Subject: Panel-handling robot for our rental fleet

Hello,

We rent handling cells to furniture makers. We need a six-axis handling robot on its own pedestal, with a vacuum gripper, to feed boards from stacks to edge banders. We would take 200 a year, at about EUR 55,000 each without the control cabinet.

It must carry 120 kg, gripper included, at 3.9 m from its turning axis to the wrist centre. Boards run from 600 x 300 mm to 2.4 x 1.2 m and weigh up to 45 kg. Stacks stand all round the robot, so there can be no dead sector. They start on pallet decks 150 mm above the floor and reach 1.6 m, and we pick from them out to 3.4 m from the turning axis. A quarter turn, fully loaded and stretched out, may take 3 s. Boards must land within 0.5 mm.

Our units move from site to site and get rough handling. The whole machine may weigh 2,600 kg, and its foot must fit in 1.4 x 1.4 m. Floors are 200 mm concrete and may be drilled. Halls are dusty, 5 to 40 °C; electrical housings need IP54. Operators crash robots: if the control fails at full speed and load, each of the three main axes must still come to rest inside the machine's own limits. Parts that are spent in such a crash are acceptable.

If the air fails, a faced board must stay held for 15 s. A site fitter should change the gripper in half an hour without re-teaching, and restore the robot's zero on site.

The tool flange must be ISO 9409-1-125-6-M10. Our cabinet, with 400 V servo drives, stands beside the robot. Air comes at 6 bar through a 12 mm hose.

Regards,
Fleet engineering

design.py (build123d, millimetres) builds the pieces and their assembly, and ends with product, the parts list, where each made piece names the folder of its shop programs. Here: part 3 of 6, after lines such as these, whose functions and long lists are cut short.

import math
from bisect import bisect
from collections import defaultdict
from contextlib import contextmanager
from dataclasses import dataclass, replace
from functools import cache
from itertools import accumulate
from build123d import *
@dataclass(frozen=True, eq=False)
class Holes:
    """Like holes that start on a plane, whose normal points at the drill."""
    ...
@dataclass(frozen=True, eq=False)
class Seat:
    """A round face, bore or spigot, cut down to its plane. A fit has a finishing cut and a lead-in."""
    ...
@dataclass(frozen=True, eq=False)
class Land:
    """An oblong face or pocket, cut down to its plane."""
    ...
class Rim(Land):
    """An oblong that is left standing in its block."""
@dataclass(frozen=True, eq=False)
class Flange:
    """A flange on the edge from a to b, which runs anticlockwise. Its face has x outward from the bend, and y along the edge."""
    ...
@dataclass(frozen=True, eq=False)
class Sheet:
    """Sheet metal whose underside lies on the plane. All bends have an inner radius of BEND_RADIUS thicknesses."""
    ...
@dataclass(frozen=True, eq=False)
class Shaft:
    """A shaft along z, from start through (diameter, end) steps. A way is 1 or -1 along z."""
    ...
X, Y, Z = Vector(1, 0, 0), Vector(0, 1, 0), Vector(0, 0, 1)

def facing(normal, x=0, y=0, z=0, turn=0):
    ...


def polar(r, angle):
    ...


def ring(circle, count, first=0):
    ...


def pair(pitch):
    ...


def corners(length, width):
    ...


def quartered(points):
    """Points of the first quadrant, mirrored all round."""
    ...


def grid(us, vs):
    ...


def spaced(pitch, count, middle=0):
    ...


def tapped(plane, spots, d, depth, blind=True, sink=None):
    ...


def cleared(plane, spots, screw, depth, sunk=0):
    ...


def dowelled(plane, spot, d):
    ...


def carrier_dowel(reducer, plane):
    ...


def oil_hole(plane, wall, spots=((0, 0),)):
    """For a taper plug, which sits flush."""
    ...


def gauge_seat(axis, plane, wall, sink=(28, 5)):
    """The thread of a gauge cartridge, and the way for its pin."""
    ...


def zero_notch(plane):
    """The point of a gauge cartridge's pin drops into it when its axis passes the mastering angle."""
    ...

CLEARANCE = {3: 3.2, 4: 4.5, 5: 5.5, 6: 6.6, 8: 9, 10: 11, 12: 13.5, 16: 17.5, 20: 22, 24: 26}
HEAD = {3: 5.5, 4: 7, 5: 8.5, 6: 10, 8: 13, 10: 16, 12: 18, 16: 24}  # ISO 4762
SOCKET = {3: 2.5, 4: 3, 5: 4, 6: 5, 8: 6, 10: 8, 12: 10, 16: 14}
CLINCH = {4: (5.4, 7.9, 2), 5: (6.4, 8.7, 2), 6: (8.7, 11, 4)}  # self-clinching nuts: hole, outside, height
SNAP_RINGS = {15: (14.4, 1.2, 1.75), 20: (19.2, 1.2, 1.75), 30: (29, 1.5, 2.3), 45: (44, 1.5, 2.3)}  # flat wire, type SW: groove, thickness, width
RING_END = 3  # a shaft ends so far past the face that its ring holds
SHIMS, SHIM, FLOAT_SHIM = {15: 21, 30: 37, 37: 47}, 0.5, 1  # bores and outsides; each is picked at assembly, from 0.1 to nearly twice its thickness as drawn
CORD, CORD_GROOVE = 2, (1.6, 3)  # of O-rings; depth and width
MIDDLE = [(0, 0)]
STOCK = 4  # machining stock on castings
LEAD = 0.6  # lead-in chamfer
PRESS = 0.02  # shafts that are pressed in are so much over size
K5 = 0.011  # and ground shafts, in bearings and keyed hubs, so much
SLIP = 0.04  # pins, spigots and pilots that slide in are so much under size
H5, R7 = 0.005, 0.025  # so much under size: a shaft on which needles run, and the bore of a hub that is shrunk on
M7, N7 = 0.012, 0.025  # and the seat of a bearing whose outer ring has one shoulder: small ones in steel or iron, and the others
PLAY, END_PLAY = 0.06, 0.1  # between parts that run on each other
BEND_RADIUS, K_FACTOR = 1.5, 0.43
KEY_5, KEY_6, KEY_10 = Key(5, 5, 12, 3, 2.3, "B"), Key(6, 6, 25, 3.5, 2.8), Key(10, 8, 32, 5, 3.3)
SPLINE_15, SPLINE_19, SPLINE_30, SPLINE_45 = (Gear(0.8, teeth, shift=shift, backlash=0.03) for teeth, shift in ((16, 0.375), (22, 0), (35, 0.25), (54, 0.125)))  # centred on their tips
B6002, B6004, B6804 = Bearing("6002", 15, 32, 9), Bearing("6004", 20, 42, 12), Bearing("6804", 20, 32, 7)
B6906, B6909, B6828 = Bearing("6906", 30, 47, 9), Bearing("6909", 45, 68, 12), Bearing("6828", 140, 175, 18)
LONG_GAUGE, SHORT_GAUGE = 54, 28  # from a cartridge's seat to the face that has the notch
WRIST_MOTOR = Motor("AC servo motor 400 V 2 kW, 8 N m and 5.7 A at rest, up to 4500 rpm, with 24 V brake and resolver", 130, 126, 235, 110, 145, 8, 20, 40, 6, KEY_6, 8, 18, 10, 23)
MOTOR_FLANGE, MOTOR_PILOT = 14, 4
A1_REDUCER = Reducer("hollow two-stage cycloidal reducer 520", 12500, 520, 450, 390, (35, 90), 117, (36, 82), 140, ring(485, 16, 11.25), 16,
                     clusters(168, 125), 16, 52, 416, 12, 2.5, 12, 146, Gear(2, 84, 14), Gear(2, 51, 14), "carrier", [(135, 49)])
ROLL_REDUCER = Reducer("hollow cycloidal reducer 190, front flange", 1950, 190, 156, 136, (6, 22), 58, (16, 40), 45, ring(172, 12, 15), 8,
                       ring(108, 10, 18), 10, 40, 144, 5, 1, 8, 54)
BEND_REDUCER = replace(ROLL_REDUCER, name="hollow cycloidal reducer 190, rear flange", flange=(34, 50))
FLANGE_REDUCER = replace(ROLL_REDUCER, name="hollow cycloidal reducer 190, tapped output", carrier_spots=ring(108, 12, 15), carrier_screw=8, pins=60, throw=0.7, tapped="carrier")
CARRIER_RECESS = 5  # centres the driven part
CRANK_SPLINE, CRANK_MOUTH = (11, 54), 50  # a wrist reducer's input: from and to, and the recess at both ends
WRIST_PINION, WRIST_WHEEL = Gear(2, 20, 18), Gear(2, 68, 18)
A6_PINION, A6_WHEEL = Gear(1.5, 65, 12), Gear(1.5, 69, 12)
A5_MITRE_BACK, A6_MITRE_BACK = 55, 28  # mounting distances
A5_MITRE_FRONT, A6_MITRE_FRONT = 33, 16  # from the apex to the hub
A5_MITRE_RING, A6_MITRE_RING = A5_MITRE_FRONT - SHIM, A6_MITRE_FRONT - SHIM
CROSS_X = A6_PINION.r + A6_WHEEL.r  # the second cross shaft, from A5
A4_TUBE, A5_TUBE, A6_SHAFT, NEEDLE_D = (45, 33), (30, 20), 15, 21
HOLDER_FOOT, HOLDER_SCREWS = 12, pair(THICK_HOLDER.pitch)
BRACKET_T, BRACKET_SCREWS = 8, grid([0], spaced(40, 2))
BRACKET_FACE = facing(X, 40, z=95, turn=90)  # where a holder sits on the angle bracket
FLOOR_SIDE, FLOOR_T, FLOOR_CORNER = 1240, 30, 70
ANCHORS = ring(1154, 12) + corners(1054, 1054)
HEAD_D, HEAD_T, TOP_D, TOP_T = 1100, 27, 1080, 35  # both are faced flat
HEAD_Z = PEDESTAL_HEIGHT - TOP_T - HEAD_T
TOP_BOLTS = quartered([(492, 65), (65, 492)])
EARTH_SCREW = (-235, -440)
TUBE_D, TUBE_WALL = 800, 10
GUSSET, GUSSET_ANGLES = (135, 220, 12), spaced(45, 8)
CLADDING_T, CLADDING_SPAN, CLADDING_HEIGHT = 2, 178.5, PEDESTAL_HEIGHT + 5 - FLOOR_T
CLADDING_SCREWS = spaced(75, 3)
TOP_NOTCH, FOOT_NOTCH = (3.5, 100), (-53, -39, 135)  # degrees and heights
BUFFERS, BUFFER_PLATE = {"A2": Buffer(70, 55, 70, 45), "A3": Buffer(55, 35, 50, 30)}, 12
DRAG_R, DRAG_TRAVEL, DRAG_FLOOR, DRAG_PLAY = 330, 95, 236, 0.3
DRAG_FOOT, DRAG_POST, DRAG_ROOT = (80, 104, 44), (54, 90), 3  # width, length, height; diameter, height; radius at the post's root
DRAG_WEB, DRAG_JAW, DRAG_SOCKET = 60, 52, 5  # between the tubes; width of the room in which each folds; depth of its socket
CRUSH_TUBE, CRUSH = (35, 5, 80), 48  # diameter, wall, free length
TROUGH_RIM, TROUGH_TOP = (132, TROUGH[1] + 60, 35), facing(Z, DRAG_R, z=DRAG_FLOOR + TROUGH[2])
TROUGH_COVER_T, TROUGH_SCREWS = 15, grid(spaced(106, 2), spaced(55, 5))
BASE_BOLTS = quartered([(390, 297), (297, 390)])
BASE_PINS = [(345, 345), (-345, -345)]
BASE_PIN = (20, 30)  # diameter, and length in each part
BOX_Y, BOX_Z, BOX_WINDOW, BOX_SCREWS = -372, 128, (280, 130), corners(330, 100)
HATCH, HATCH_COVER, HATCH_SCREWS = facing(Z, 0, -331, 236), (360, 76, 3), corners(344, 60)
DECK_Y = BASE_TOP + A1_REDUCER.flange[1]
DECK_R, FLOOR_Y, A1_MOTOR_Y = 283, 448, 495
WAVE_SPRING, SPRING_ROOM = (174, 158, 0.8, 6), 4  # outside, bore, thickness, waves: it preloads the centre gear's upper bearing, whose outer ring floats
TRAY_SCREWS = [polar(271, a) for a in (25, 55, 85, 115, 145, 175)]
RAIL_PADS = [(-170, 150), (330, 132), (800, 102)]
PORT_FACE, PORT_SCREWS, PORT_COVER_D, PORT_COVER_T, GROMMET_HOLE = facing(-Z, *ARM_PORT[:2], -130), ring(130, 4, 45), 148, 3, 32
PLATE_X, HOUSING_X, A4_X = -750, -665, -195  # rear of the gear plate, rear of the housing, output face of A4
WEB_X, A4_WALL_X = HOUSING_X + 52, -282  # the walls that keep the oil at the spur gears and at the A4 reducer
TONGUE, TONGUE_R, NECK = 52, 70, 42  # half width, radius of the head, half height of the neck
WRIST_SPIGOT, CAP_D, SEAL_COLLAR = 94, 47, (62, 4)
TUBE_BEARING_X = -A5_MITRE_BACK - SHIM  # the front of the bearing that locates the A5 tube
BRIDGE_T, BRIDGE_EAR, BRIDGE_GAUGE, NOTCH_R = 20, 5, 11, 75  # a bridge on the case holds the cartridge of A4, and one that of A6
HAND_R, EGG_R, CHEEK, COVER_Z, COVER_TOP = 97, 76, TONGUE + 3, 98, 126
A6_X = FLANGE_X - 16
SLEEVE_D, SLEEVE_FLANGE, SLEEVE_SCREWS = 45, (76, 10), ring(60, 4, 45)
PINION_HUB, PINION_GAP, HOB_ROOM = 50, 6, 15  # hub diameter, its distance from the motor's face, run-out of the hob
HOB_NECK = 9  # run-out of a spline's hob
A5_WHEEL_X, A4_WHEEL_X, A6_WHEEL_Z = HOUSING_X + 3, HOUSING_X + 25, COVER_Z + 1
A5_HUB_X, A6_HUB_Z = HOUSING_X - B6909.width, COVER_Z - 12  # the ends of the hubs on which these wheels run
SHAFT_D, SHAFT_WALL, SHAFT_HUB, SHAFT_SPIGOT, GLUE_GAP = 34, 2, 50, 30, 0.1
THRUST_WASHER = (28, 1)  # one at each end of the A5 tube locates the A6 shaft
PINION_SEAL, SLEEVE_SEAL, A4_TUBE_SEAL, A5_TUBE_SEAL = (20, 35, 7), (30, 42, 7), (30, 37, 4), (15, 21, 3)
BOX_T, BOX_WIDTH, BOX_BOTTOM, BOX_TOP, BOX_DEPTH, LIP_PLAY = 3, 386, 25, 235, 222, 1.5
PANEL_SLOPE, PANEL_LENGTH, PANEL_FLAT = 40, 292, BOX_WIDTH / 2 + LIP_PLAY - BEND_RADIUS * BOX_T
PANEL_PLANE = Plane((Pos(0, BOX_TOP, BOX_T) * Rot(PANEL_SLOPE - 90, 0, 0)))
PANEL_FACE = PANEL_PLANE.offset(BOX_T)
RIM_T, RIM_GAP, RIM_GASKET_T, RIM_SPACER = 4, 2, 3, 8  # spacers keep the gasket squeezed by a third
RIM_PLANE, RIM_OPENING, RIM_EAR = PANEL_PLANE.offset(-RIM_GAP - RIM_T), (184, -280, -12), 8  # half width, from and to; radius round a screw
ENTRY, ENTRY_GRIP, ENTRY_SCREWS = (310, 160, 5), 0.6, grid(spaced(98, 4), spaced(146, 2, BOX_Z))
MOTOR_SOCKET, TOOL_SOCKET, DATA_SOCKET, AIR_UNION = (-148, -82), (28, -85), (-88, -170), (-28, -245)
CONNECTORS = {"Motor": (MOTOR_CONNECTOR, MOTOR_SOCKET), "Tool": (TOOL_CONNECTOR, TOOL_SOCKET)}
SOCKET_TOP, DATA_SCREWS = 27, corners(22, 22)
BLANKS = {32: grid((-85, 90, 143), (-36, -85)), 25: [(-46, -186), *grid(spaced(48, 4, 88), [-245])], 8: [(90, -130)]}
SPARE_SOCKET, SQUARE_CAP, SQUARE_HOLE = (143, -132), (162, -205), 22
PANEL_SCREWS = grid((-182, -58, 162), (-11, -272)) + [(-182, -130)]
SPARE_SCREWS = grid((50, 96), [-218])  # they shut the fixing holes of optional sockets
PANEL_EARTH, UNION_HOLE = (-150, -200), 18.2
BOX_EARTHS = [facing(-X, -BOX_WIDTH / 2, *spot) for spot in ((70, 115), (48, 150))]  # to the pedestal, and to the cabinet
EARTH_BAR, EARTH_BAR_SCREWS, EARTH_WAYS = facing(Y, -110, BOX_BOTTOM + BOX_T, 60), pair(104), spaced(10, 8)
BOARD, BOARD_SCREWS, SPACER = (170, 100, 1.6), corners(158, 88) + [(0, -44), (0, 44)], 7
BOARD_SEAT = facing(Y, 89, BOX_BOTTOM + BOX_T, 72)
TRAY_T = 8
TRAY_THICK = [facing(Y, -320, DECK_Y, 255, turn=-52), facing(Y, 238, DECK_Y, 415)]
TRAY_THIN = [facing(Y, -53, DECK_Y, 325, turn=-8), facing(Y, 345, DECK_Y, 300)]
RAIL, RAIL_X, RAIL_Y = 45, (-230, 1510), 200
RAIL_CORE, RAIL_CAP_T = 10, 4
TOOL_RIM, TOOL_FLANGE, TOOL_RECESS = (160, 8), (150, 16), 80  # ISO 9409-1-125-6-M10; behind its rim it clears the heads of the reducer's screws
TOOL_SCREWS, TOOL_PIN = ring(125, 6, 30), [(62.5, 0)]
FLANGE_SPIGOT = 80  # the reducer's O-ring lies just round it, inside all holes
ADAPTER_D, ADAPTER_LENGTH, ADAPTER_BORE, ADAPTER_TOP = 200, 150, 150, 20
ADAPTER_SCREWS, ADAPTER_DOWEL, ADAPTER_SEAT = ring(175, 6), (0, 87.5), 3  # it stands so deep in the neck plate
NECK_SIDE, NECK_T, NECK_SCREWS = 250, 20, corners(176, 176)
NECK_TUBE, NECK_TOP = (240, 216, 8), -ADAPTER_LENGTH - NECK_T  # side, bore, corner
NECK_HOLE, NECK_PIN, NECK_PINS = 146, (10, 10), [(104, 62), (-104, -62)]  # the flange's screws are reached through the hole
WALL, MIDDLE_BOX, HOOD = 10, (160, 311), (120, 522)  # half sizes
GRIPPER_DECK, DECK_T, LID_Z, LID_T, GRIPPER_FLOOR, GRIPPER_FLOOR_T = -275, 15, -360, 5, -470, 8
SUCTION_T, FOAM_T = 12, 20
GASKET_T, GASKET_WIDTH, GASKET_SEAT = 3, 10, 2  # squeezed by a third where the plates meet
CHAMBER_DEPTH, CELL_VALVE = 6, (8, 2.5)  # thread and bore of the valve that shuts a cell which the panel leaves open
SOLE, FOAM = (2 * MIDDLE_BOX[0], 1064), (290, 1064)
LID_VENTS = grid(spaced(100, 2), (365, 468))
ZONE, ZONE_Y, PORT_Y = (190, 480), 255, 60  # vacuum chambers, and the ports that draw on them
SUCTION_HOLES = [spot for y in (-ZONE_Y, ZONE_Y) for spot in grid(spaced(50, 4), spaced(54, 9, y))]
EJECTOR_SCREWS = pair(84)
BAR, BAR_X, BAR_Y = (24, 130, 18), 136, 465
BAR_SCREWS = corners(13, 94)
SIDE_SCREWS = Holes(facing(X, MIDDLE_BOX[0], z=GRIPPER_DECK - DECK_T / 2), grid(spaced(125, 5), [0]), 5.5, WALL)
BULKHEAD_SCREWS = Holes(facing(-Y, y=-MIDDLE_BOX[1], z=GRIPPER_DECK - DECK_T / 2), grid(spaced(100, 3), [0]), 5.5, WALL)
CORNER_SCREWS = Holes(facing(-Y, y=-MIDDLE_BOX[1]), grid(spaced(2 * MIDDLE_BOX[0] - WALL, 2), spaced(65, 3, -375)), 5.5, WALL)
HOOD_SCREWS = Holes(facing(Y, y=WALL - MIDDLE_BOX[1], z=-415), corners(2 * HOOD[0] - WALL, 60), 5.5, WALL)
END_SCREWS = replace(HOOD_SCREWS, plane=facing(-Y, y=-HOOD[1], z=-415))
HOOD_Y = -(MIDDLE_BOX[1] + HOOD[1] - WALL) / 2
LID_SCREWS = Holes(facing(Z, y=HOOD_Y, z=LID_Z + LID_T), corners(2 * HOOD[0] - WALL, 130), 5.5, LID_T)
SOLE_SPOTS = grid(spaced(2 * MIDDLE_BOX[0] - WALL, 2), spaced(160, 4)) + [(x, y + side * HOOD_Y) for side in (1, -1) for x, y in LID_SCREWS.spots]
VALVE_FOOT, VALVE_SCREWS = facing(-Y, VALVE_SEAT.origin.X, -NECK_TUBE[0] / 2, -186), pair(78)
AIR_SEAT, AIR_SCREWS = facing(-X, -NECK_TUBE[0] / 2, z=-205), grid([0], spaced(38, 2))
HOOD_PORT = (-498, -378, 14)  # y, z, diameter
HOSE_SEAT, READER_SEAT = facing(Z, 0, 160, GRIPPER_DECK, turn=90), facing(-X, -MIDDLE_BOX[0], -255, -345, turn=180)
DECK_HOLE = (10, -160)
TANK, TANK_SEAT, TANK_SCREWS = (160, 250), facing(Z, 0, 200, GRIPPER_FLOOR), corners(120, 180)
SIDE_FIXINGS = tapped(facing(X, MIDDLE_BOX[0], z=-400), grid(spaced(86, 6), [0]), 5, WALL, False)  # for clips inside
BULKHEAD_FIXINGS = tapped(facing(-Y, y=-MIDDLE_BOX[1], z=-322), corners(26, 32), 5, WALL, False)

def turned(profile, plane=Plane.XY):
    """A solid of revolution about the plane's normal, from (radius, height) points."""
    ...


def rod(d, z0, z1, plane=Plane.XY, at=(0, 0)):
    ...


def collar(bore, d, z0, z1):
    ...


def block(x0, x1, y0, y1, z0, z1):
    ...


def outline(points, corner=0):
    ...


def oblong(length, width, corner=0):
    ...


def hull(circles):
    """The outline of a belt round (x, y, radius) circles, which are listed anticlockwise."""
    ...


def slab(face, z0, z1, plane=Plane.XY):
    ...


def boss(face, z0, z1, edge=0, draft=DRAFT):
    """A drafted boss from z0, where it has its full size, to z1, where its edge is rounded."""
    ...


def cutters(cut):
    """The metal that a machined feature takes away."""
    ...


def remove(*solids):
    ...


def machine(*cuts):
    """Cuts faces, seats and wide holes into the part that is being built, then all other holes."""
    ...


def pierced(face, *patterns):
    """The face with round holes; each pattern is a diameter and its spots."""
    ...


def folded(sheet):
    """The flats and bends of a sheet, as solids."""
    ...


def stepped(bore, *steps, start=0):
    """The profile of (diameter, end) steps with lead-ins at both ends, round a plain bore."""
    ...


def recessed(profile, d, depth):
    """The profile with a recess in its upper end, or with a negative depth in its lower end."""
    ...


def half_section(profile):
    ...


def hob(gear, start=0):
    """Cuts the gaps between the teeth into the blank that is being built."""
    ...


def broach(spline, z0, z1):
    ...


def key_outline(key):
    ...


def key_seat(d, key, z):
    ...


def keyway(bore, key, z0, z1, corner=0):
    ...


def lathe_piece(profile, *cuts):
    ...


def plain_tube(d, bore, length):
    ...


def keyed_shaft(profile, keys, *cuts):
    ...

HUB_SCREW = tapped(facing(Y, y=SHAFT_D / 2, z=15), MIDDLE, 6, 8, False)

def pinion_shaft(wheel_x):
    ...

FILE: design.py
# The heights are measured from the point where the mitre gears' axes meet. Each gear lies between a shoulder and a snap ring.
# A mitre gear has a shim on either side: the one behind sets its backlash, and the one in front fills the room up to the ring.
# A third shim, behind the rear thrust washer, sets the end float of the A6 shaft.
# At the motors' peak no spline bears more than 20 MPa. The small mitre gears are shrunk on at 150 C, 0.02 tight (190 MPa in the hub), and their keys alone would bear 100.
A4_CRANK, A5_CRANK, A6_CRANK = (sorted(face + way * z for z in CRANK_SPLINE) for face, way in ((A4_X, -1), (TONGUE, 1), (A6_X - CROSS_X, -1)))
A5_NECK, MITRE_KEY = A5_MITRE_BACK - 2, (A6_MITRE_FRONT + A6_MITRE_BACK) / 2
A6_RING_X = A5_HUB_X - RING_END - END_PLAY - THRUST_WASHER[1] - FLOAT_SHIM
SHAFTS = {
    "A4 pinion shaft": pinion_shaft(A4_WHEEL_X),
    "A5 pinion shaft": pinion_shaft(A5_WHEEL_X),
    "A4 tube": Shaft(A4_WHEEL_X - RING_END, [(A4_TUBE[0] + K5, A4_CRANK[1] + RING_END)], [(SPLINE_45, WEB_X, -1), (SPLINE_45, A4_CRANK[0], 1)],
                     [(45, A4_WHEEL_X, -1), (45, A4_CRANK[1], 1)], bore=A4_TUBE[1]),
    "A5 tube": Shaft(A5_HUB_X - RING_END, [(A5_TUBE[0] - SLIP, A5_WHEEL_X + WRIST_WHEEL.width), (A5_TUBE[0] + K5, RING_END - A5_MITRE_RING)],
                     [(SPLINE_30, A5_WHEEL_X + WRIST_WHEEL.width, -1), (SPLINE_30, -A5_NECK, 1)],
                     [(30, A5_HUB_X, -1), (30, TUBE_BEARING_X - B6906.width, -1), (30, -A5_MITRE_RING, 1)], bore=A5_TUBE[1]),
    "A6 shaft": Shaft(PLATE_X + WRIST_MOTOR.shaft_length + 1, [(A6_SHAFT - SLIP, A5_HUB_X - RING_END), (A6_SHAFT - H5, RING_END - A6_MITRE_RING)], [(SPLINE_15, A6_RING_X - RING_END, -1)],
                      [(15, A6_RING_X, -1), (15, -A6_MITRE_RING, 1)], [(A6_SHAFT, KEY_5, -MITRE_KEY)]),
    "Cross shaft": Shaft(A6_MITRE_RING - RING_END,
                         [(A6_SHAFT - H5, A6_MITRE_BACK + SHIM), (A6_SHAFT + K5, A6_MITRE_BACK + SHIM + B6002.width), (18, A6_HUB_Z), (A6_SHAFT - SLIP, A6_WHEEL_Z + A6_WHEEL.width + RING_END)],
                         [(SPLINE_15, A6_HUB_Z + 5, 1)], [(15, A6_MITRE_RING, -1), (15, A6_WHEEL_Z + A6_WHEEL.width, 1)], [(A6_SHAFT, KEY_5, MITRE_KEY)]),
    "A5 stub shaft": Shaft(A5_MITRE_RING - RING_END, [(A5_TUBE[0] + PRESS, A5_MITRE_BACK + SHIM), (48, A5_CRANK[0]), (BEND_REDUCER.bore + PRESS, A5_CRANK[1] + RING_END)],
                           [(SPLINE_30, A5_NECK, -1), (SPLINE_45, A5_CRANK[0], 1)], [(30, A5_MITRE_RING, -1), (45, A5_CRANK[1], 1)]),
    "A6 stub shaft": Shaft(A6_MITRE_RING - RING_END, [(A6_SHAFT - H5, A6_MITRE_BACK + SHIM), (21, 36), (47, A6_CRANK[0]), (FLANGE_REDUCER.bore + PRESS, A6_CRANK[1] + RING_END)],
                           [(SPLINE_45, A6_CRANK[0], 1)], [(15, A6_MITRE_RING, -1), (45, A6_CRANK[1], 1)], [(A6_SHAFT, KEY_5, MITRE_KEY)]),
}
NEEDLE_SEATS = [Holes(facing(out, z=z), MIDDLE, NEEDLE_D - PRESS, depth, "ream", True) for out, z, depth in ((-Z, SHAFTS["A5 tube"].start, 16), (Z, SHAFTS["A5 tube"].end, 27))]  # N6
A4_TUBE_SEAT = Seat(facing(Z, z=SHAFTS["A4 tube"].end - 5), A4_TUBE_SEAL[1], 5, fit=True)


def shaft_profile(shaft):
    """Its steps, with the necks and the rings' grooves."""
    grooves = [(math.floor(2 * spline.root), *sorted((z, z + way * HOB_NECK))) for spline, z, way in shaft.splines]
    grooves += [(SNAP_RINGS[d][0], *sorted((z, z + way * (SNAP_RINGS[d][1] + END_PLAY)))) for d, z, way in shaft.rings]
    size = lambda z: next((d for d, z0, z1 in grooves if z0 < z <= z1), next(d for d, end in shaft.steps if z <= end))
    ends = sorted({end for _, end in shaft.steps} | {z for _, *span in grooves for z in span})
    return stepped(0, *[(size(z), z) for z in ends], start=shaft.start)[:-2] + [(shaft.bore / 2, z) for z in (shaft.end, shaft.start)]


def shaft_teeth(shaft):
    """Its gears and splines, each with its start."""
    spans = [(spline, (z + HOB_NECK, shaft.end) if way > 0 else (shaft.start, z - HOB_NECK)) for spline, z, way in shaft.splines]
    return [*shaft.gears, *[(replace(spline, width=z1 - z0), z0) for spline, (z0, z1) in spans]]


def splined_shaft(shaft, *cuts):
    with BuildPart() as piece:
        revolve(half_section(shaft_profile(shaft)), Axis.Z)
        for seat in shaft.keys:
            key_seat(*seat)
        for teeth in shaft_teeth(shaft):
            hob(*teeth)
        machine(*cuts)
    return piece.part


def make_a4_pinion_shaft():
    return splined_shaft(SHAFTS["A4 pinion shaft"])


def make_a5_pinion_shaft():
    return splined_shaft(SHAFTS["A5 pinion shaft"])


def make_a4_tube():
    return splined_shaft(SHAFTS["A4 tube"], A4_TUBE_SEAT)


def make_a5_tube():
    return splined_shaft(SHAFTS["A5 tube"], *NEEDLE_SEATS)


def make_a6_shaft():
    return splined_shaft(SHAFTS["A6 shaft"])


def make_cross_shaft():
    return splined_shaft(SHAFTS["Cross shaft"])


def make_a5_stub_shaft():
    return splined_shaft(SHAFTS["A5 stub shaft"])


def make_a6_stub_shaft():
    return splined_shaft(SHAFTS["A6 stub shaft"])


# It reaches from the A4 carrier to the A5 tube's bearing, takes the mitre gear's thrust, and carries the seal between the two oil rooms.
# It is bonded in hard against the bearing, over a shim that is picked to leave it 0.1 short of the carrier: the carrier's screws clamp only the wrist body.
SEAL_SLEEVE_X, SEAL_SLEEVE_END, SEAL_SLEEVE_BORE = A4_X - CARRIER_RECESS + END_PLAY, TUBE_BEARING_X - B6906.width - SHIM, 38
SEAL_SLEEVE_PROFILE = recessed(stepped(SEAL_SLEEVE_BORE, (SEAL_COLLAR[0], SEAL_SLEEVE_X + SEAL_COLLAR[1]), (B6906.d - SLIP, SEAL_SLEEVE_END), start=SEAL_SLEEVE_X),
                               SLEEVE_SEAL[1], -SLEEVE_SEAL[2])


def make_seal_sleeve():
    return lathe_piece(SEAL_SLEEVE_PROFILE)


SLEEVE_RING_Z, SLEEVE_GROOVE = 68, SLEEVE_D - 2 * CORD_GROOVE[0]  # an O-ring keeps the oil from the gap of the fork
SLEEVE_STEPS = [(SLEEVE_D - PRESS, SLEEVE_RING_Z - CORD_GROOVE[1] / 2), (SLEEVE_GROOVE, SLEEVE_RING_Z + CORD_GROOVE[1] / 2), (SLEEVE_D - PRESS, COVER_Z - SLEEVE_FLANGE[1]), (SLEEVE_FLANGE[0], COVER_Z)]
SLEEVE_PROFILE = recessed(recessed(stepped(27, *SLEEVE_STEPS, start=A6_MITRE_BACK + SHIM), B6804.d - M7, B6804.width), B6002.d - M7, -B6002.width)
SLEEVE_HOLES = cleared(facing(Z, z=COVER_Z - 5), SLEEVE_SCREWS, 5, 5, 5)


def make_bearing_sleeve():
    return lathe_piece(SLEEVE_PROFILE, SLEEVE_HOLES)


CUP_R, CUP_GROOVE_R = BEND_REDUCER.pilot / 2, BEND_REDUCER.pilot / 2 + CORD_GROOVE[0]  # it sits on the reducer's pilot, with an O-ring in the rebate at its mouth
CUP_PROFILE = [(94, 0), (95, 1), (95, 18), (94, 19), (76, 19), (70, 22), (0, 22), (0, 10), (CUP_R, 10), (CUP_R, CORD_GROOVE[1]), (CUP_GROOVE_R, CORD_GROOVE[1]), (CUP_GROOVE_R, LEAD), (CUP_GROOVE_R + LEAD, 0)]
CUP_HOLES = cleared(facing(Z, z=11), BEND_REDUCER.case_spots, 8, 11, 8)
CUP_OIL = oil_hole(facing(Z, -56, z=22), 12)


def make_reducer_cover():
    return lathe_piece(CUP_PROFILE, CUP_HOLES, CUP_OIL)


FLANGE_PROFILE = recessed(stepped(0, TOOL_RIM, TOOL_FLANGE, (FLANGE_SPIGOT - SLIP, TOOL_FLANGE[1] + CARRIER_RECESS - 1)), TOOL_RECESS, -8)
FLANGE_SCREWS = cleared(facing(-Z, z=8.5), FLANGE_REDUCER.carrier_spots, 8, TOOL_FLANGE[1] - 8.5, 8.5)
FLANGE_CUTS = [tapped(facing(-Z), TOOL_SCREWS, 10, TOOL_FLANGE[1], False), Holes(facing(-Z), TOOL_PIN, 10, TOOL_FLANGE[1], "ream"), FLANGE_SCREWS,
               carrier_dowel(FLANGE_REDUCER, facing(Z, z=TOOL_FLANGE[1])), zero_notch(facing(Y, y=NOTCH_R, z=TOOL_FLANGE[1] + FLANGE_REDUCER.flange[0] - BRIDGE_GAUGE))]


def make_tool_flange():
    return lathe_piece(FLANGE_PROFILE, *FLANGE_CUTS)


POST_D, POSTS = 30, {name: RAIL_Y - y for name, (_, y) in zip(("Rear post", "Middle post", "Front post"), RAIL_PADS)}


def make_rear_post():
    return plain_tube(POST_D, CLEARANCE[10], POSTS["Rear post"])


def make_middle_post():
    return plain_tube(POST_D, CLEARANCE[10], POSTS["Middle post"])


def make_front_post():
    return plain_tube(POST_D, CLEARANCE[10], POSTS["Front post"])


T_SLOT = [(RAIL / 2, -RAIL / 2), (RAIL / 2, -5), (16.5, -5), (16.5, -10), (13, -10), (9, -6), (9, 6), (13, 10), (16.5, 10), (16.5, 5), (RAIL / 2, 5)]
RAIL_SECTION = [(u * c - v * s, u * s + v * c) for c, s in ((1, 0), (0, 1), (-1, 0), (0, -1)) for u, v in T_SLOT]
RAIL_HOLES = cleared(facing(Y, y=RAIL / 2), [(x, 0) for x, _ in RAIL_PADS], 10, RAIL)


def make_hose_rail():
    with BuildPart() as rail:
        extrude(Plane.YZ.offset(RAIL_X[0]) * pierced(outline(RAIL_SECTION), (RAIL_CORE, MIDDLE)), RAIL_X[1] - RAIL_X[0], X)
        machine(RAIL_HOLES)
    return rail.part


DRAG_CUT = Seat(facing(Z, z=DRAG_FOOT[2]), 136, DRAG_POST[1] - DRAG_FOOT[2], DRAG_POST[0], True, DRAG_ROOT)

CRUSH_SEATS = [facing(side * Y, y=side * (DRAG_WEB / 2 - DRAG_SOCKET), z=DRAG_FOOT[2] / 2) for side in (-1, 1)]
DRAG_ENDS = [cut for seat in CRUSH_SEATS for cut in (Land(seat.offset(DRAG_SOCKET), DRAG_JAW, DRAG_FOOT[2] + 24, (DRAG_FOOT[1] - DRAG_WEB) / 2), Seat(seat, CRUSH_TUBE[0] + 2 * GLUE_GAP, DRAG_SOCKET))]


def drag_block():
    return slab(oblong(*DRAG_FOOT[:2]), 0, DRAG_POST[1])


def make_drag_stop():
    with BuildPart() as slider:
        add(drag_block())
        machine(DRAG_CUT, *DRAG_ENDS)
    return slider.part


def make_crush_tube():
    d, wall, free = CRUSH_TUBE
    return plain_tube(d, d - 2 * wall, free + DRAG_SOCKET)


# ---------------------------------------------------------------- plates and sheet: each has its flat and the holes that are drilled after

def sheet_piece(sheet, *cuts):
    with BuildPart() as piece:
        extrude(sheet.plane * sheet.face, sheet.thickness, sheet.plane.z_dir)
        if sheet.flanges:
            add(folded(sheet)[1:])
        machine(*cuts)
    return piece.part


def disc(d, hole):
    return pierced(hull([(0, 0, d / 2)]), (hole, MIDDLE))


def spanning(u0, u1, v0, v1):
    return outline([(u0, v0), (u1, v0), (u1, v1), (u0, v1)])


def floor_plate():
    half = FLOOR_SIDE / 2
    face = pierced(outline(quartered([(half, half - FLOOR_CORNER), (half - FLOOR_CORNER, half)])), (400, MIDDLE))
    return Sheet(Plane.XY, FLOOR_T, face), cleared(facing(Z, z=FLOOR_T), ANCHORS, 16, FLOOR_T)


def make_floor_plate():
    return sheet_piece(*floor_plate())


def make_pedestal_tube():
    return plain_tube(TUBE_D, TUBE_D - 2 * TUBE_WALL, HEAD_Z - FLOOR_T)


def gusset():
    width, height, t = GUSSET
    return Sheet(Plane.XZ.offset(-t / 2), t, outline([(20, 0), (width, 0), (width, 20), (20, height), (0, height), (0, 20)])),


def make_gusset():
    return sheet_piece(*gusset())


CLADDING_SEATS = [Plane(Rot(0, 0, side + a) * facing(X, HEAD_D / 2, z=HEAD_T / 2).location) for side in (0, 180) for a in CLADDING_SCREWS]


def head_flange():
    return Sheet(Plane.XY, HEAD_T, disc(HEAD_D, 700)), tapped(facing(Z, z=HEAD_T), TOP_BOLTS, 24, HEAD_T, False), *[tapped(seat, MIDDLE, 5, 13) for seat in CLADDING_SEATS]


def make_head_flange():
    return sheet_piece(*head_flange())


def top_plate():
    top = facing(Z, z=TOP_T)
    return (Sheet(Plane.XY, TOP_T, disc(TOP_D, 400)), cleared(top, TOP_BOLTS, 24, TOP_T), tapped(top, BASE_BOLTS, 24, TOP_T, False),
            Holes(top, BASE_PINS, BASE_PIN[0], TOP_T, "ream"), tapped(top, [EARTH_SCREW], 8, 18))


def make_top_plate():
    return sheet_piece(*top_plate())


# Notches: from and to in degrees, from and to in height.
RIGHT_NOTCHES = [(-CLADDING_SPAN / 2, TOP_NOTCH[0] - CLADDING_SPAN / 2, CLADDING_HEIGHT - TOP_NOTCH[1], CLADDING_HEIGHT), (*FOOT_NOTCH[:2], 0, FOOT_NOTCH[2])]
LEFT_NOTCHES = [(CLADDING_SPAN / 2 - TOP_NOTCH[0], CLADDING_SPAN / 2, CLADDING_HEIGHT - TOP_NOTCH[1], CLADDING_HEIGHT)]
CLADDING_SCREW_Z = HEAD_Z + HEAD_T / 2 - FLOOR_T


def cladding(notches):
    section = lambda a, z0, z1, more=0: Rot(0, 0, a) * (Plane.XZ * spanning(HEAD_D / 2 - more, HEAD_D / 2 + CLADDING_T + more, z0, z1))
    with BuildPart() as shell:
        revolve(section(-CLADDING_SPAN / 2, 0, CLADDING_HEIGHT), Axis.Z, CLADDING_SPAN)
        for a0, a1, z0, z1 in notches:
            revolve(section(a0, z0, z1, 1), Axis.Z, a1 - a0, mode=Mode.SUBTRACT)
        remove(*[Rot(0, 0, a) * rod(CLEARANCE[5], -5, 5, facing(X, HEAD_D / 2, z=CLADDING_SCREW_Z)) for a in CLADDING_SCREWS])
    return shell.part


def make_right_cladding():
    return cladding(RIGHT_NOTCHES)


def make_left_cladding():
    return cladding(LEFT_NOTCHES)


def under_rim(z):
    """The height of the box's walls, so far out from the base."""
    return RIM_PLANE.origin.Y - (z - RIM_PLANE.origin.Z) * math.tan(math.radians(PANEL_SLOPE))


def junction_box():
    """Back, floor and front."""
    bend, x = (1 + BEND_RADIUS) * BOX_T, BOX_WIDTH / 2 - BOX_T
    y, depth = BOX_BOTTOM + bend, BOX_DEPTH - 2 * bend
    front = Flange((depth, 0), (depth, 2 * x), 90, spanning(0, under_rim(BOX_DEPTH) - y, 0, 2 * x))
    floor = Flange((-x, y), (x, y), 90, spanning(0, depth, 0, 2 * x), (front,))
    back = spanning(-x, x, y, under_rim(BOX_T)).cut(Pos(0, BOX_Z) * oblong(*BOX_WINDOW, 25)).face()
    sheet = Sheet(Plane.XY, BOX_T, pierced(back, (CLEARANCE[8], [(u, BOX_Z + v) for u, v in BOX_SCREWS])), (floor,))
    return sheet, tapped(BOARD_SEAT, BOARD_SCREWS, 3, BOX_T, False), cleared(EARTH_BAR, EARTH_BAR_SCREWS, 6, BOX_T), tapped(facing(-Z), [(u, -v) for u, v in ENTRY_SCREWS], 4, BOX_T, False)


def make_junction_box():
    return sheet_piece(*junction_box())


def box_side(side):
    """side: -1 for the left one, which has the earth screws, or 1."""
    face = outline([(BOX_BOTTOM, 0), (under_rim(BOX_T), 0), (under_rim(BOX_T), BOX_T), (under_rim(BOX_DEPTH), BOX_DEPTH), (BOX_BOTTOM, BOX_DEPTH)])
    face = face.fillet_2d((1 + BEND_RADIUS) * BOX_T, face.vertices().group_by(Axis.X)[0])
    return Sheet(facing(X, side * (BOX_WIDTH - BOX_T) / 2 - BOX_T / 2), BOX_T, face), *[Holes(plane, MIDDLE, CLINCH[6][0], BOX_T) for plane in BOX_EARTHS if side < 0]


def make_left_box_side():
    return sheet_piece(*box_side(-1))


def make_right_box_side():
    return sheet_piece(*box_side(1))


def rim_face(half_width):
    x, y0, y1 = RIM_OPENING
    ears = [Pos(*spot) * oblong(2 * RIM_EAR, 2 * RIM_EAR + 2, 6) for spot in PANEL_SCREWS]
    return spanning(-half_width, half_width, -PANEL_LENGTH, -2).cut(spanning(-x, x, y0, y1).cut(*ears).face()).face()


def box_rim():
    return Sheet(RIM_PLANE, RIM_T, rim_face(BOX_WIDTH / 2)), tapped(RIM_PLANE.offset(RIM_T), PANEL_SCREWS, 5, RIM_T, False)


def make_box_rim():
    return sheet_piece(*box_rim())


def panel_gasket():
    return Sheet(Plane.XY, RIM_GASKET_T, pierced(rim_face(PANEL_FLAT), (RIM_SPACER, PANEL_SCREWS))),


def make_panel_gasket():
    return sheet_piece(*panel_gasket())


def on_panel(spot):
    return Plane(PANEL_FACE.location * Pos(*spot))


def connector_panel():
    x, top, foot = PANEL_FLAT, -3, 2 - PANEL_LENGTH
    windows = [Pos(*spot) * oblong(*size.window, 3) for size, spot in CONNECTORS.values()] + [Pos(*SQUARE_CAP) * oblong(SQUARE_HOLE, SQUARE_HOLE, 2)]
    face = pierced(spanning(-x, x, -PANEL_LENGTH, 3).cut(*windows).face(), *BLANKS.items(), (20, [DATA_SOCKET, SPARE_SOCKET]), (UNION_HOLE, [AIR_UNION]))

    def lip(a, b):
        along = lambda y: abs(y - a[1])
        edge = [(0, along(foot)), (14, along(foot)), (20, along(foot + 8)), (20, along(top - 17)), (0, along(top))]
        return Flange(a, b, -90, outline(edge[::1 if a[0] > 0 else -1]))
    flanges = (lip((x, foot), (x, top)), lip((-x, top), (-x, foot)), Flange((-x, -PANEL_LENGTH), (x, -PANEL_LENGTH), PANEL_SLOPE - 90, spanning(0, 20, 0, 2 * x)))
    return (Sheet(PANEL_PLANE, BOX_T, face, flanges), cleared(PANEL_FACE, PANEL_SCREWS, 5, BOX_T), tapped(PANEL_FACE, [*SPARE_SCREWS, PANEL_EARTH], 5, BOX_T, False),
            *[tapped(on_panel(spot), DATA_SCREWS, 3, BOX_T, False) for spot in (DATA_SOCKET, SPARE_SOCKET)],
            *[Holes(on_panel(spot), corners(*size.screws), CLINCH[4][0], BOX_T) for size, spot in CONNECTORS.values()])


def make_connector_panel():
    return sheet_piece(*connector_panel())


def make_resolver_board():
    with BuildPart() as board:
        with BuildSketch():
            Rectangle(*BOARD[:2])
            with Locations(*BOARD_SCREWS):
                Circle(CLEARANCE[3] / 2, mode=Mode.SUBTRACT)
        extrude(amount=BOARD[2])
    return board.part


def angle_bracket():
    edge = BRACKET_FACE.origin.X - (1 + BEND_RADIUS) * BRACKET_T
    foot = pierced(spanning(-15, edge, -32, 32), (CLEARANCE[8], BRACKET_SCREWS))
    return Sheet(Plane.XY, BRACKET_T, foot, (Flange((edge, -32), (edge, 32), 90, spanning(0, 125, 0, 64)),)), tapped(BRACKET_FACE, HOLDER_SCREWS, 8, BRACKET_T, False)


@cache
def make_angle_bracket():
    return sheet_piece(*angle_bracket())


def port_cover():
    return Sheet(Plane.XY, PORT_COVER_T, pierced(disc(PORT_COVER_D, GROMMET_HOLE), (CLEARANCE[5], PORT_SCREWS))),


def make_port_cover():
    return sheet_piece(*port_cover())


def hatch_cover():
    return Sheet(Plane.XY, HATCH_COVER[2], pierced(oblong(*HATCH_COVER[:2], 6), (CLEARANCE[5], HATCH_SCREWS))),


def make_hatch_cover():
    return sheet_piece(*hatch_cover())


def trough_cover():
    slot = hull([(0, y, DRAG_POST[0] / 2 + DRAG_ROOT) for y in spaced(2 * (DRAG_TRAVEL + CRUSH), 2)])
    return Sheet(Plane.XY, TROUGH_COVER_T, oblong(*TROUGH_RIM).cut(slot).face()), cleared(facing(Z, z=TROUGH_COVER_T), TROUGH_SCREWS, 12, TROUGH_COVER_T)


def make_trough_cover():
    return sheet_piece(*trough_cover())


BRIDGE_CUTS = {**{f"ear {k + 1}": Land(facing(Z, 88, y, BRIDGE_EAR), 60, 26, BRIDGE_T - BRIDGE_EAR, 7) for k, y in enumerate(spaced(52, 2))},
               "rim room": Seat(facing(Z, z=13), TOOL_RIM[0] + 3, BRIDGE_T - 13),  # the tool flange's rim turns here
               "screws": cleared(facing(Z, z=BRIDGE_EAR), [ROLL_REDUCER.case_spots[k] for k in (0, -1)], 8, BRIDGE_EAR),
               **gauge_seat("roll", facing(X, NOTCH_R + SHORT_GAUGE, z=BRIDGE_GAUGE), 25, None)}


def gauge_bridge():
    face = spanning(NOTCH_R, NOTCH_R + SHORT_GAUGE, -32, 32).cut(hull([(0, 0, ROLL_REDUCER.pilot / 2 + 0.5)])).face()
    return Sheet(Plane.XY, BRIDGE_T, face), *BRIDGE_CUTS.values()


@cache
def make_gauge_bridge():
    return sheet_piece(*gauge_bridge())


def hose_tray():
    """An arc under the column's deck, with a tongue for each hose holder."""
    seats = TRAY_THICK + TRAY_THIN
    with BuildSketch() as flat:
        Circle(DECK_R + 22)
        add(outline([(0, 0), polar(600, 18), polar(600, 75), polar(600, 130), polar(600, 182)]), mode=Mode.INTERSECT)
        for x, _, z in (seat.origin for seat in seats):
            add(hull([(0, 0, 30), (x, z, 48)]))
        Circle(A1_REDUCER.d / 2 + 1.5, mode=Mode.SUBTRACT)
    return (Sheet(facing(-Y, y=DECK_Y), TRAY_T, pierced(flat.face(), (CLEARANCE[8], TRAY_SCREWS))), *[tapped(seat, HOLDER_SCREWS, 8, TRAY_T, False) for seat in seats])


def make_hose_tray():
    return sheet_piece(*hose_tray())


# ---------------------------------------------------------------- gripper

ADAPTER_END = -ADAPTER_LENGTH - ADAPTER_SEAT
ADAPTER_PROFILE = recessed(stepped(0, (ADAPTER_D - SLIP, 0), (TOOL_RECESS - SLIP, 6), start=ADAPTER_END), ADAPTER_BORE, ADAPTER_TOP + ADAPTER_END)
ADAPTER_PIN = dowelled(facing(-Z, z=ADAPTER_END), ADAPTER_DOWEL, 8)
ADAPTER_CUTS = [cleared(facing(Z), TOOL_SCREWS, 10, ADAPTER_TOP), Holes(facing(Z), TOOL_PIN, 10, ADAPTER_TOP, "ream"), tapped(ADAPTER_PIN.plane, ADAPTER_SCREWS, 10, 24), ADAPTER_PIN]


def make_gripper_adapter():
    return lathe_piece(ADAPTER_PROFILE, *ADAPTER_CUTS)


def neck_pins(way, z, depth=NECK_PIN[1], blind=True):
    """The holes for the two locating pins, in a face that looks up (1) or down (-1)."""
    return Holes(facing(way * Z, z=z), [(x, way * y) for x, y in NECK_PINS], NECK_PIN[0], depth, "ream", blind)


NECK_HOLES = Holes(facing(Z, z=-ADAPTER_LENGTH - 13), NECK_SCREWS, CLEARANCE[12], NECK_T - 13, sink=(26, 13))
NECK_PLATE_CUTS = {
    "screws": cleared(facing(-Z, z=NECK_TOP), ADAPTER_SCREWS, 10, NECK_T),
    "seat": Seat(facing(Z, z=ADAPTER_END), ADAPTER_D, ADAPTER_SEAT, fit=True),
    "dowel": dowelled(facing(Z, z=ADAPTER_END, turn=180), ADAPTER_DOWEL, 8),
    "gripper": NECK_HOLES,
    "pins": neck_pins(-1, NECK_TOP, NECK_PIN[1] + 1),
}


def neck_plate():
    return Sheet(facing(Z, z=NECK_TOP), NECK_T, pierced(oblong(NECK_SIDE, NECK_SIDE, 8), (NECK_HOLE, MIDDLE))), *NECK_PLATE_CUTS.values()


def make_neck_plate():
    return sheet_piece(*neck_plate())


NECK_CUTS = {
    "outside": Rim(facing(Z, z=GRIPPER_DECK), NECK_TUBE[0], NECK_TUBE[0], NECK_TOP - GRIPPER_DECK, NECK_TUBE[2]),
    "bore": Seat(facing(Z, z=GRIPPER_DECK), NECK_TUBE[1], NECK_TOP - GRIPPER_DECK),
    **{f"{end} screws": tapped(facing(way * Z, z=z), NECK_SCREWS, 12, 31) for end, way, z in (("upper", 1, NECK_TOP), ("lower", -1, GRIPPER_DECK))},
    "upper pins": neck_pins(1, NECK_TOP),
    "lower pins": neck_pins(-1, GRIPPER_DECK),
    "port": tapped(facing(-Y, 29, -NECK_TUBE[0] / 2, -220), MIDDLE, 18, 20, False),
    "drains": Holes(facing(-Y, 0, -NECK_TUBE[0] / 2, -258), pair(120), 12, 36),
    "valve box": tapped(VALVE_FOOT, VALVE_SCREWS, 5, 26, False),
    "coupling": tapped(AIR_SEAT, AIR_SCREWS, 5, 13, False),
}


def neck_block():
    return slab(oblong(NECK_TUBE[0] + STOCK, NECK_TUBE[0] + STOCK), GRIPPER_DECK, NECK_TOP)


def make_neck_tube():
    """Its corners are solid, so that the screws clamp metal on metal."""
    with BuildPart() as tube:
        add(neck_block())
        machine(*NECK_CUTS.values())
    return tube.part


def edge_taps(*rows, turns=(0, 180)):
    """The threads that take rows of M5 screws, at both ends of the gripper."""
    return [tapped(Plane(Rot(0, 0, turn) * row.plane.offset(-row.depth).location), row.spots, 5, 13) for row in rows for turn in turns]


def right_of(cuts):
    return [replace(cut, spots=[spot for spot, place in zip(cut.spots, cut.places) if place.position.X > 0]) for cut in cuts]


def gripper_deck():
    face = pierced(oblong(*[2 * (half - WALL) for half in MIDDLE_BOX]), (50, [DECK_HOLE]))
    return (Sheet(facing(Z, z=GRIPPER_DECK - DECK_T), DECK_T, face), cleared(facing(Z, z=GRIPPER_DECK), NECK_SCREWS, 12, DECK_T), neck_pins(1, GRIPPER_DECK, DECK_T, False),
            tapped(HOSE_SEAT, BRACKET_SCREWS, 8, DECK_T, False), *edge_taps(SIDE_SCREWS, BULKHEAD_SCREWS))


def make_gripper_deck():
    return sheet_piece(*gripper_deck())


def side_wall():
    x, y = (half - WALL for half in MIDDLE_BOX)
    sole = tapped(facing(-Z, z=GRIPPER_FLOOR), [(u, v) for u, v in SOLE_SPOTS if u > x], 5, 13)
    bracket = tapped(Plane(Rot(0, 0, 180) * READER_SEAT.location), BRACKET_SCREWS, 8, WALL, False)
    return Sheet(facing(X, x), WALL, spanning(-y, y, GRIPPER_FLOOR, GRIPPER_DECK)), SIDE_SCREWS, SIDE_FIXINGS, sole, bracket, *right_of(edge_taps(CORNER_SCREWS))


def make_side_wall():
    return sheet_piece(*side_wall())


def bulkhead():
    x, y = MIDDLE_BOX
    return Sheet(facing(-Y, y=WALL - y), WALL, spanning(-x, x, GRIPPER_FLOOR, GRIPPER_DECK + 10)), BULKHEAD_SCREWS, CORNER_SCREWS, HOOD_SCREWS, BULKHEAD_FIXINGS


def make_bulkhead():
    return sheet_piece(*bulkhead())


def hood_side():
    sole = tapped(facing(-Z, y=HOOD_Y, z=GRIPPER_FLOOR), LID_SCREWS.spots, 5, 13)
    return (Sheet(facing(X, HOOD[0] - WALL), WALL, spanning(WALL - HOOD[1], -MIDDLE_BOX[1], GRIPPER_FLOOR, LID_Z)), Holes(facing(X, HOOD[0]), [HOOD_PORT[:2]], HOOD_PORT[2], WALL),
            *right_of([sole, *edge_taps(HOOD_SCREWS, END_SCREWS, LID_SCREWS, turns=[0])]))


def make_hood_side():
    return sheet_piece(*hood_side())


def hood_end():
    return Sheet(facing(-Y, y=WALL - HOOD[1]), WALL, spanning(-HOOD[0], HOOD[0], GRIPPER_FLOOR, LID_Z)), END_SCREWS


def make_hood_end():
    return sheet_piece(*hood_end())


def hood_lid():
    face = spanning(-HOOD[0], HOOD[0], -HOOD[1], -MIDDLE_BOX[1])
    return Sheet(facing(Z, z=LID_Z), LID_T, pierced(face, (70, [(x, -y) for x, y in LID_VENTS]))), LID_SCREWS


def make_hood_lid():
    return sheet_piece(*hood_lid())


BAR_SEATS = [facing(Z, x, y, GRIPPER_FLOOR) for x, y in corners(2 * BAR_X, 2 * BAR_Y)]
EJECTOR_SEATS = [facing(Z, 0, y, GRIPPER_FLOOR) for y in (-PORT_Y, PORT_Y)]


def gripper_floor():
    face = pierced(oblong(*SOLE, 6), (20, grid([0], (-PORT_Y, PORT_Y))))
    threads = [tapped(seat, spots, 5, GRIPPER_FLOOR_T, False) for seats, spots in ((BAR_SEATS, BAR_SCREWS), (EJECTOR_SEATS, EJECTOR_SCREWS), ([TANK_SEAT], TANK_SCREWS)) for seat in seats]
    return Sheet(facing(Z, z=GRIPPER_FLOOR - GRIPPER_FLOOR_T), GRIPPER_FLOOR_T, face), cleared(facing(Z, z=GRIPPER_FLOOR), SOLE_SPOTS, 5, GRIPPER_FLOOR_T), *threads


def make_gripper_floor():
    return sheet_piece(*gripper_floor())


def round_zone(margin):
    """Length, width and corner of a vacuum chamber with a margin round it."""
    return ZONE[0] + 2 * margin, ZONE[1] + 2 * margin, 20 + margin


def gasket():
    return Sheet(Plane.XY, GASKET_T, oblong(*round_zone(GASKET_WIDTH - 0.5)).cut(oblong(*round_zone(0))).face()),


def make_gasket():
    return sheet_piece(*gasket())


SUCTION_POCKETS = [Land(facing(Z, y=y, z=SUCTION_T - depth), length, width, depth, corner) for y in (-ZONE_Y, ZONE_Y)
                   for (length, width, corner), depth in ((round_zone(GASKET_WIDTH), GASKET_SEAT), (round_zone(0), CHAMBER_DEPTH))]
SUCTION_CUTS = [tapped(facing(-Z), SUCTION_HOLES, CELL_VALVE[0], SUCTION_T - CHAMBER_DEPTH, False), cleared(facing(Z, z=SUCTION_T), SOLE_SPOTS, 5, SUCTION_T)]


def make_suction_plate():
    with BuildPart() as plate:
        with BuildSketch():
            Rectangle(*SOLE)
        extrude(amount=SUCTION_T)
        machine(*SUCTION_POCKETS, *SUCTION_CUTS)
    return plate.part


def foam_mat():
    return Sheet(Plane.XY, FOAM_T, pierced(oblong(*FOAM, 10), (30, SUCTION_HOLES), (16, [(x, y) for x, y in SOLE_SPOTS if abs(x) < HOOD[0]]))),


def make_foam_mat():
    return sheet_piece(*foam_mat())


SENSOR_SEAT = facing(X, BAR[0] / 2, -47, BAR[2] / 2)
BAR_CUTS = [cleared(facing(Z, z=BAR[2]), BAR_SCREWS, 5, BAR[2]), tapped(SENSOR_SEAT, pair(22), 5, 13)]


def make_sensor_bar():
    with BuildPart() as bar:
        with BuildSketch():
            Rectangle(*BAR[:2])
        extrude(amount=BAR[2])
        machine(*BAR_CUTS)
    return bar.part


# ---------------------------------------------------------------- bought parts

def hexagon(across):
    return outline(ring(across / math.cos(math.radians(30)), 6))


def united(*solids, without=()):
    with BuildPart() as piece:
        add(solids)
        if without:
            remove(*without)
    return piece.part


def shank(d, length):
    return [(0, -length), (d / 2 - 0.6, -length), (d / 2, 0.6 - length), (d / 2, 0)]


@cache
def make_screw(d, length):
    r = HEAD[d] / 2
    return united(turned([*shank(d, length), (r, 0), (r, 0.9 * d), (r - 0.09 * d, d), (0, d)]), without=[slab(hexagon(SOCKET[d]), 0.45 * d, d)])


def make_bolt(length):
    head = slab(hexagon(36), 0, 15) & turned([(0, 0), (18, 0), (21, 2.4), (21, 12.6), (18, 15), (0, 15)])
    return united(*head.solids(), turned([*shank(24, length), (0, 0)]))


def make_anchor():
    """It is drawn down to the floor only."""
    return united(turned([*shank(16, FLOOR_T), (15, 0), (15, 3), (8, 3), (8, 27), (7, 28), (0, 28)]), slab(hexagon(24), 3, 17))


@cache
def make_dowel(d, length):
    r, lead = d / 2, d / 10
    return turned([(0, 0), (r - lead, 0), (r, lead), (r, length - lead), (r - lead, length), (0, length)])


@cache
def make_locating_pin(d, length, flat_sided):
    """Its shank lies below z = 0. The lands of a flat-sided head look along y."""
    head, land = (d - SLIP) / 2, d / 5
    flats = slab(oblong(2 * d, 2 * d).cut(outline(quartered([(0.35 * d, land / 2), (land / 2, d / 2)]))).face(), 0, length)
    return united(turned([*shank(d + PRESS, length), (head, 0), (head, 0.7 * length), (head - length / 10, length), (0, length)]), without=[flats] * flat_sided)


@cache
def make_key(key):
    return slab(key_outline(key) if key.form == "A" else oblong(key.length, key.width), 0, key.height)


@cache
def make_bearing_rings(bearing):
    """The balls are drawn as a ridge on the inner ring."""
    track, r, w = bearing.bore / 2 + 0.16 * (bearing.d - bearing.bore), bearing.d / 2, bearing.width
    race = lambda play: [(track + play, 0.3 * w), (track + play + 0.15 * w, 0.4 * w), (track + play + 0.15 * w, 0.6 * w), (track + play, 0.7 * w)]
    return (turned([(track + PLAY, 0.3), (r - 2, 0.3), (r - 2, 0), (r, 0), (r, w), (r - 2, w), (r - 2, w - 0.3), (track + PLAY, w - 0.3), *race(PLAY)[::-1]]),
            turned([(bearing.bore / 2, 0), (track, 0), *race(0), (track, w), (bearing.bore / 2, w)]))


@cache
def make_lip_seal(bore, d, width):
    r, lip, skin = d / 2, bore / 2 - 0.2, min(1.5, (d - bore) / 8)
    return turned([(lip + 0.6 * skin, 0), (r, 0), (r, width), (r - skin, width), (r - skin, skin), (lip + 1.7 * skin, skin), (lip + 1.7 * skin, width - 0.6 * skin),
                   (lip + 0.5 * skin, width - 0.6 * skin), (lip, width - 1.3 * skin)])


WASHERS = {8: (8.4, 16, 1.6), 10: (10.5, 20, 2), 12: (13, 24, 2.5), 24: (25, 44, 4)}  # ISO 7089
SEALING_RING, BONDED_SEAL = (18.2, 22, 1.5), (12.7, 18, 1.5)  # DIN 7603 for M18, and for M12
TAPER_SOCKET = {14: 7, 18: 8}  # DIN 906


@cache
def make_washer(bore, d, thickness):
    return collar(bore, d, 0, thickness)


@cache
def make_o_ring(d):
    return Solid.make_torus(d / 2, CORD / 2)


def make_wave_spring():
    """It is 12.7 high when free, and is drawn a little into the bearing."""
    d, bore, t, waves = WAVE_SPRING
    rise = (SPRING_ROOM + 0.2 - t) / 2
    edge = lambda r: Edge.make_spline([(*polar(r, a), rise + polar(rise, waves * a)[0]) for a in range(0, 360, 5)], periodic=True)
    return Solid.extrude(Face.make_surface_from_curves(edge(bore / 2), edge(d / 2)), (0, 0, t))


@cache
def make_snap_ring(d):
    groove, thickness, width = SNAP_RINGS[d]
    return united(collar(groove, groove + 2 * width, 0, thickness), without=[block(-d, 0, -1.5, 1.5, 0, thickness)])


@cache
def make_clinch_nut(d):
    hole, outside, height = CLINCH[d]
    return turned([(d / 2, -0.9), (hole / 2, -0.9), (hole / 2, 0), (outside / 2, 0), (outside / 2, height), (d / 2, height)])


@cache
def make_needle_bearing():
    return collar(A6_SHAFT + 0.03, NEEDLE_D, 0, 12)  # F8 under the needles


def make_bore_cap():
    return turned(recessed(stepped(0, (CAP_D + 2 * PRESS, 7)), CAP_D - 3, -5.5))


COUPLING_SCREW = tapped(HUB_SCREW.plane.offset(2), MIDDLE, 6, 10, False)


@cache
def make_set_screw():
    return united(turned([*shank(6, 6), (0, 0)]), without=[slab(hexagon(3), -3, 0)])


def make_coupling():
    step = WRIST_MOTOR.shaft_length - PINION_GAP + 0.5
    with BuildPart() as coupling:
        revolve(half_section(recessed(stepped(SPLINE_15.bore, (38, 52)), WRIST_MOTOR.shaft + PRESS, -step)), Axis.Z)
        keyway(WRIST_MOTOR.shaft, KEY_6, 0, step)
        broach(SPLINE_15, step, 52)
        machine(COUPLING_SCREW)
    return coupling.part


@cache
def make_oil_plug():
    return united(turned([*shank(18, 12), (11.5, 0), (11.5, 4), (0, 4)]), without=[slab(hexagon(8), -3.5, 4)])


@cache
def make_taper_plug(d):
    return united(turned([*shank(d, 10), (0, 0)]), without=[slab(hexagon(TAPER_SOCKET[d]), -5, 0)])


@cache
def make_gauge_cartridge(reach):
    """A spring keeps its pin off the notch's face, until the probe is screwed on in place of the cap."""
    return united(turned([(0, 1 - reach), (2, 3 - reach), (2, -10), *shank(8, 10)[1:], (9, 0), (9, 22), (7, 24), (0, 24)]), slab(hexagon(20), 0, 8))


@cache
def make_buffer(size, holes, corner):
    return united(slab(oblong(*size[:2], corner), 0, size[2]), without=cutters(holes))


def buffer_threads(size):
    return tapped(facing(-Z), size.screws, 8, BUFFER_PLATE, False)


@cache
def make_block_buffer(size):
    """Its block and its plate."""
    face = oblong(size.width, size.height, 3)
    return boss(face, BUFFER_PLATE, BUFFER_PLATE + size.length, 2, 0), united(slab(face, 0, BUFFER_PLATE), without=cutters(buffer_threads(size)))


@cache
def make_holder(holder):
    r, mouth, eye = holder.bore / 2, holder.bore / 2 + 4 * holder.guide, Plane(holder.eye)
    top = facing(Z, z=HOLDER_FOOT)
    holes = tapped(top, pair(holder.pitch), 8, HOLDER_FOOT, False) if holder.tapped else cleared(top, pair(holder.pitch), 8, HOLDER_FOOT)
    lugs = slab(oblong(16, 1.2 * holder.bore + 14, 3), -12, 12, eye)
    return united(slab(oblong(holder.pitch + 24, 40, 12), 0, HOLDER_FOOT), rod(28, 0, holder.height), lugs, turned([(0, -18), (r + 5, -18), (r + 8, -15), (r + 8, 15), (r + 5, 18), (0, 18)], eye),
                  without=[turned([(0, -18), (mouth, -18), (r, -3), (r, 3), (mouth, 18), (0, 18)], eye), *cutters(holes)])


@cache
def make_holder_band(holder):
    r = holder.bore / 2
    return turned([(r + 8, 15), (r + 9, 15), (r + 9, 18), (r + 5, 18)])



def motor_bearings(motor):
    return [(4, 18), (motor.length - 92, motor.length - 78)]


def motor_sockets(motor, way=0):
    """The mouths of the power and the resolver socket, which are turned sideways, or forward or back by way."""
    if way:
        return [facing(way * Z, x, motor.body / 2 + 18, motor.length - 75 + 28 * way) for x in (-18, 18)]
    return [facing(X, 28, (motor.body + d + 17) / 2, motor.length - z) for d, z in ((motor.socket, 105), (23, 62))]


@cache
def make_motor_housing(motor, way=0):
    half, notch, length, room = motor.body / 2, motor.circle / 2 ** 1.5 - HEAD[motor.screw] / 2 - 4, motor.length, motor.body - 20
    body = outline(quartered([(half, notch), (notch, notch), (notch, half)]), 5)
    (_, front), (rear, brake) = motor_bearings(motor)
    with BuildPart() as housing:
        add(slab(oblong(motor.flange, motor.flange), 0, MOTOR_FLANGE))
        add(rod(motor.circle + HEAD[motor.screw] + 10, 0, MOTOR_FLANGE), mode=Mode.INTERSECT)
        add([rod(motor.pilot - SLIP, -MOTOR_PILOT, 0), slab(body, MOTOR_FLANGE, length - 44), rod(room + 8, length - 44, length - 42), boss(body, length - 42, length - 8, 4, 0)])
        add([boss(hull([(0, 0, 0.4 * motor.body)]), length - 8, length - 5, 1), boss(hull([(0, 0, 0.13 * motor.body)]), length - 5, length, 2)])  # the resolver's cover, and the cap over the shaft
        add([rod(HEAD[4], length - 5, length - 2, at=spot) for spot in ring(0.68 * motor.body, 4, 45)])
        add([rod(HEAD[5], length - 8, length - 4, at=spot) for spot in corners(motor.body - 18, 2 * notch - 18)])
        for mouth, d in zip(motor_sockets(motor, way), (motor.socket, 23)):
            x, y, z = mouth.offset(-28).origin
            add([block(x - 13, x + 13, half - 1, y, z - 13, z + 13), rod(d, -42, 0, mouth)])
        remove(rod(room, front + 4, rear - 4), rod(room, brake, length - 14), rod(motor.shaft + 10, front, rear), rod(motor.shaft + 1, -MOTOR_PILOT, front))
        remove(*[rod(2 * motor.shaft + 8, *seat) for seat in motor_bearings(motor)])
        machine(cleared(facing(Z, z=MOTOR_FLANGE), ring(motor.circle, 4, 45), motor.screw, MOTOR_FLANGE))
    return housing.part


def motor_key(motor):
    return motor.shaft, motor.key, motor.key.length / 2 + 7 - motor.shaft_length


def motor_centre(motor):
    """The thread of a DIN 332 D centre hole, without its cone."""
    return tapped(facing(-Z, z=-motor.shaft_length), MIDDLE, motor.centre_thread, 2 * motor.centre_thread + 4)

@cache
def make_motor_parts(motor):
    """Rotor, stator, bearing, brake and resolver."""
    (_, front), (rear, brake) = motor_bearings(motor)
    room, d, magnets = motor.body - 20, motor.shaft, round(0.5 * motor.body)
    profile = stepped(0, (d + K5, -MOTOR_PILOT), (d, front + END_PLAY), (d + 8, front + 16), (magnets, rear - 16), (d + 8, rear - END_PLAY), (d, motor.length - 18), start=-motor.shaft_length)
    return (keyed_shaft(profile, [motor_key(motor)], motor_centre(motor)), collar(magnets + 1.5, room, front + 4, rear - 4), collar(d + PLAY, 2 * d + 8, 0, 14),
            collar(d + 1, room, brake, brake + 32), collar(d + 1, 2.2 * d, motor.length - 38, motor.length - 14))


def reducer_bearings(reducer):
    """Bore and outside of the two main bearings, and where they lie."""
    bore, d = reducer.face - reducer.pin_d, reducer.pin_circle + reducer.pin_d
    width = min((d - bore) / 2, reducer.discs[0] / 2)
    return bore, d, [(reducer.discs[0] - width, reducer.discs[0]), (reducer.discs[1], reducer.discs[1] + width)]


def crank_spots(reducer):
    return ring(2 * (reducer.sun.r + reducer.planet.r), 3) if reducer.sun else MIDDLE


def crank_sizes(reducer):
    """Journal and cam."""
    return (3 * reducer.pin_d, 4.5 * reducer.pin_d) if reducer.sun else (56, 66)


def carrier_posts(reducer, more=0):
    r = reducer.carrier_screw / 2 + 3 + more
    if not reducer.sun:
        return [hull([(*spot, r)]) for spot in reducer.carrier_spots]
    group = reducer.carrier_spots[:len(reducer.carrier_spots) // 3]
    outer = [spot for spot in group if math.isclose(math.hypot(*spot), math.hypot(*group[0]))]
    return [Rot(0, 0, a) * hull([(*spot, r) for spot in outer + group[len(outer):][::-1]]) for a in (0, 120, 240)]


def case_seat(reducer):
    """The face of the flange that lies on the casting."""
    return facing(-Z, z=reducer.flange[0]) if reducer is BEND_REDUCER else facing(Z, z=reducer.flange[1])


def o_ring_z(reducer):
    return case_seat(reducer).offset(8).origin.Z


def face_ring_r(reducer, recess):
    """The O-ring of the output face lies inside blind holes, and outside holes that go through."""
    return recess / 2 + 5 if reducer.tapped == "carrier" else reducer.face / 2 - 4.5


def oil_ports(reducer):
    return [Plane(Rot(0, 0, a) * facing(X, reducer.d / 2 - 1, z=z).location) for a, z in reducer.ports]
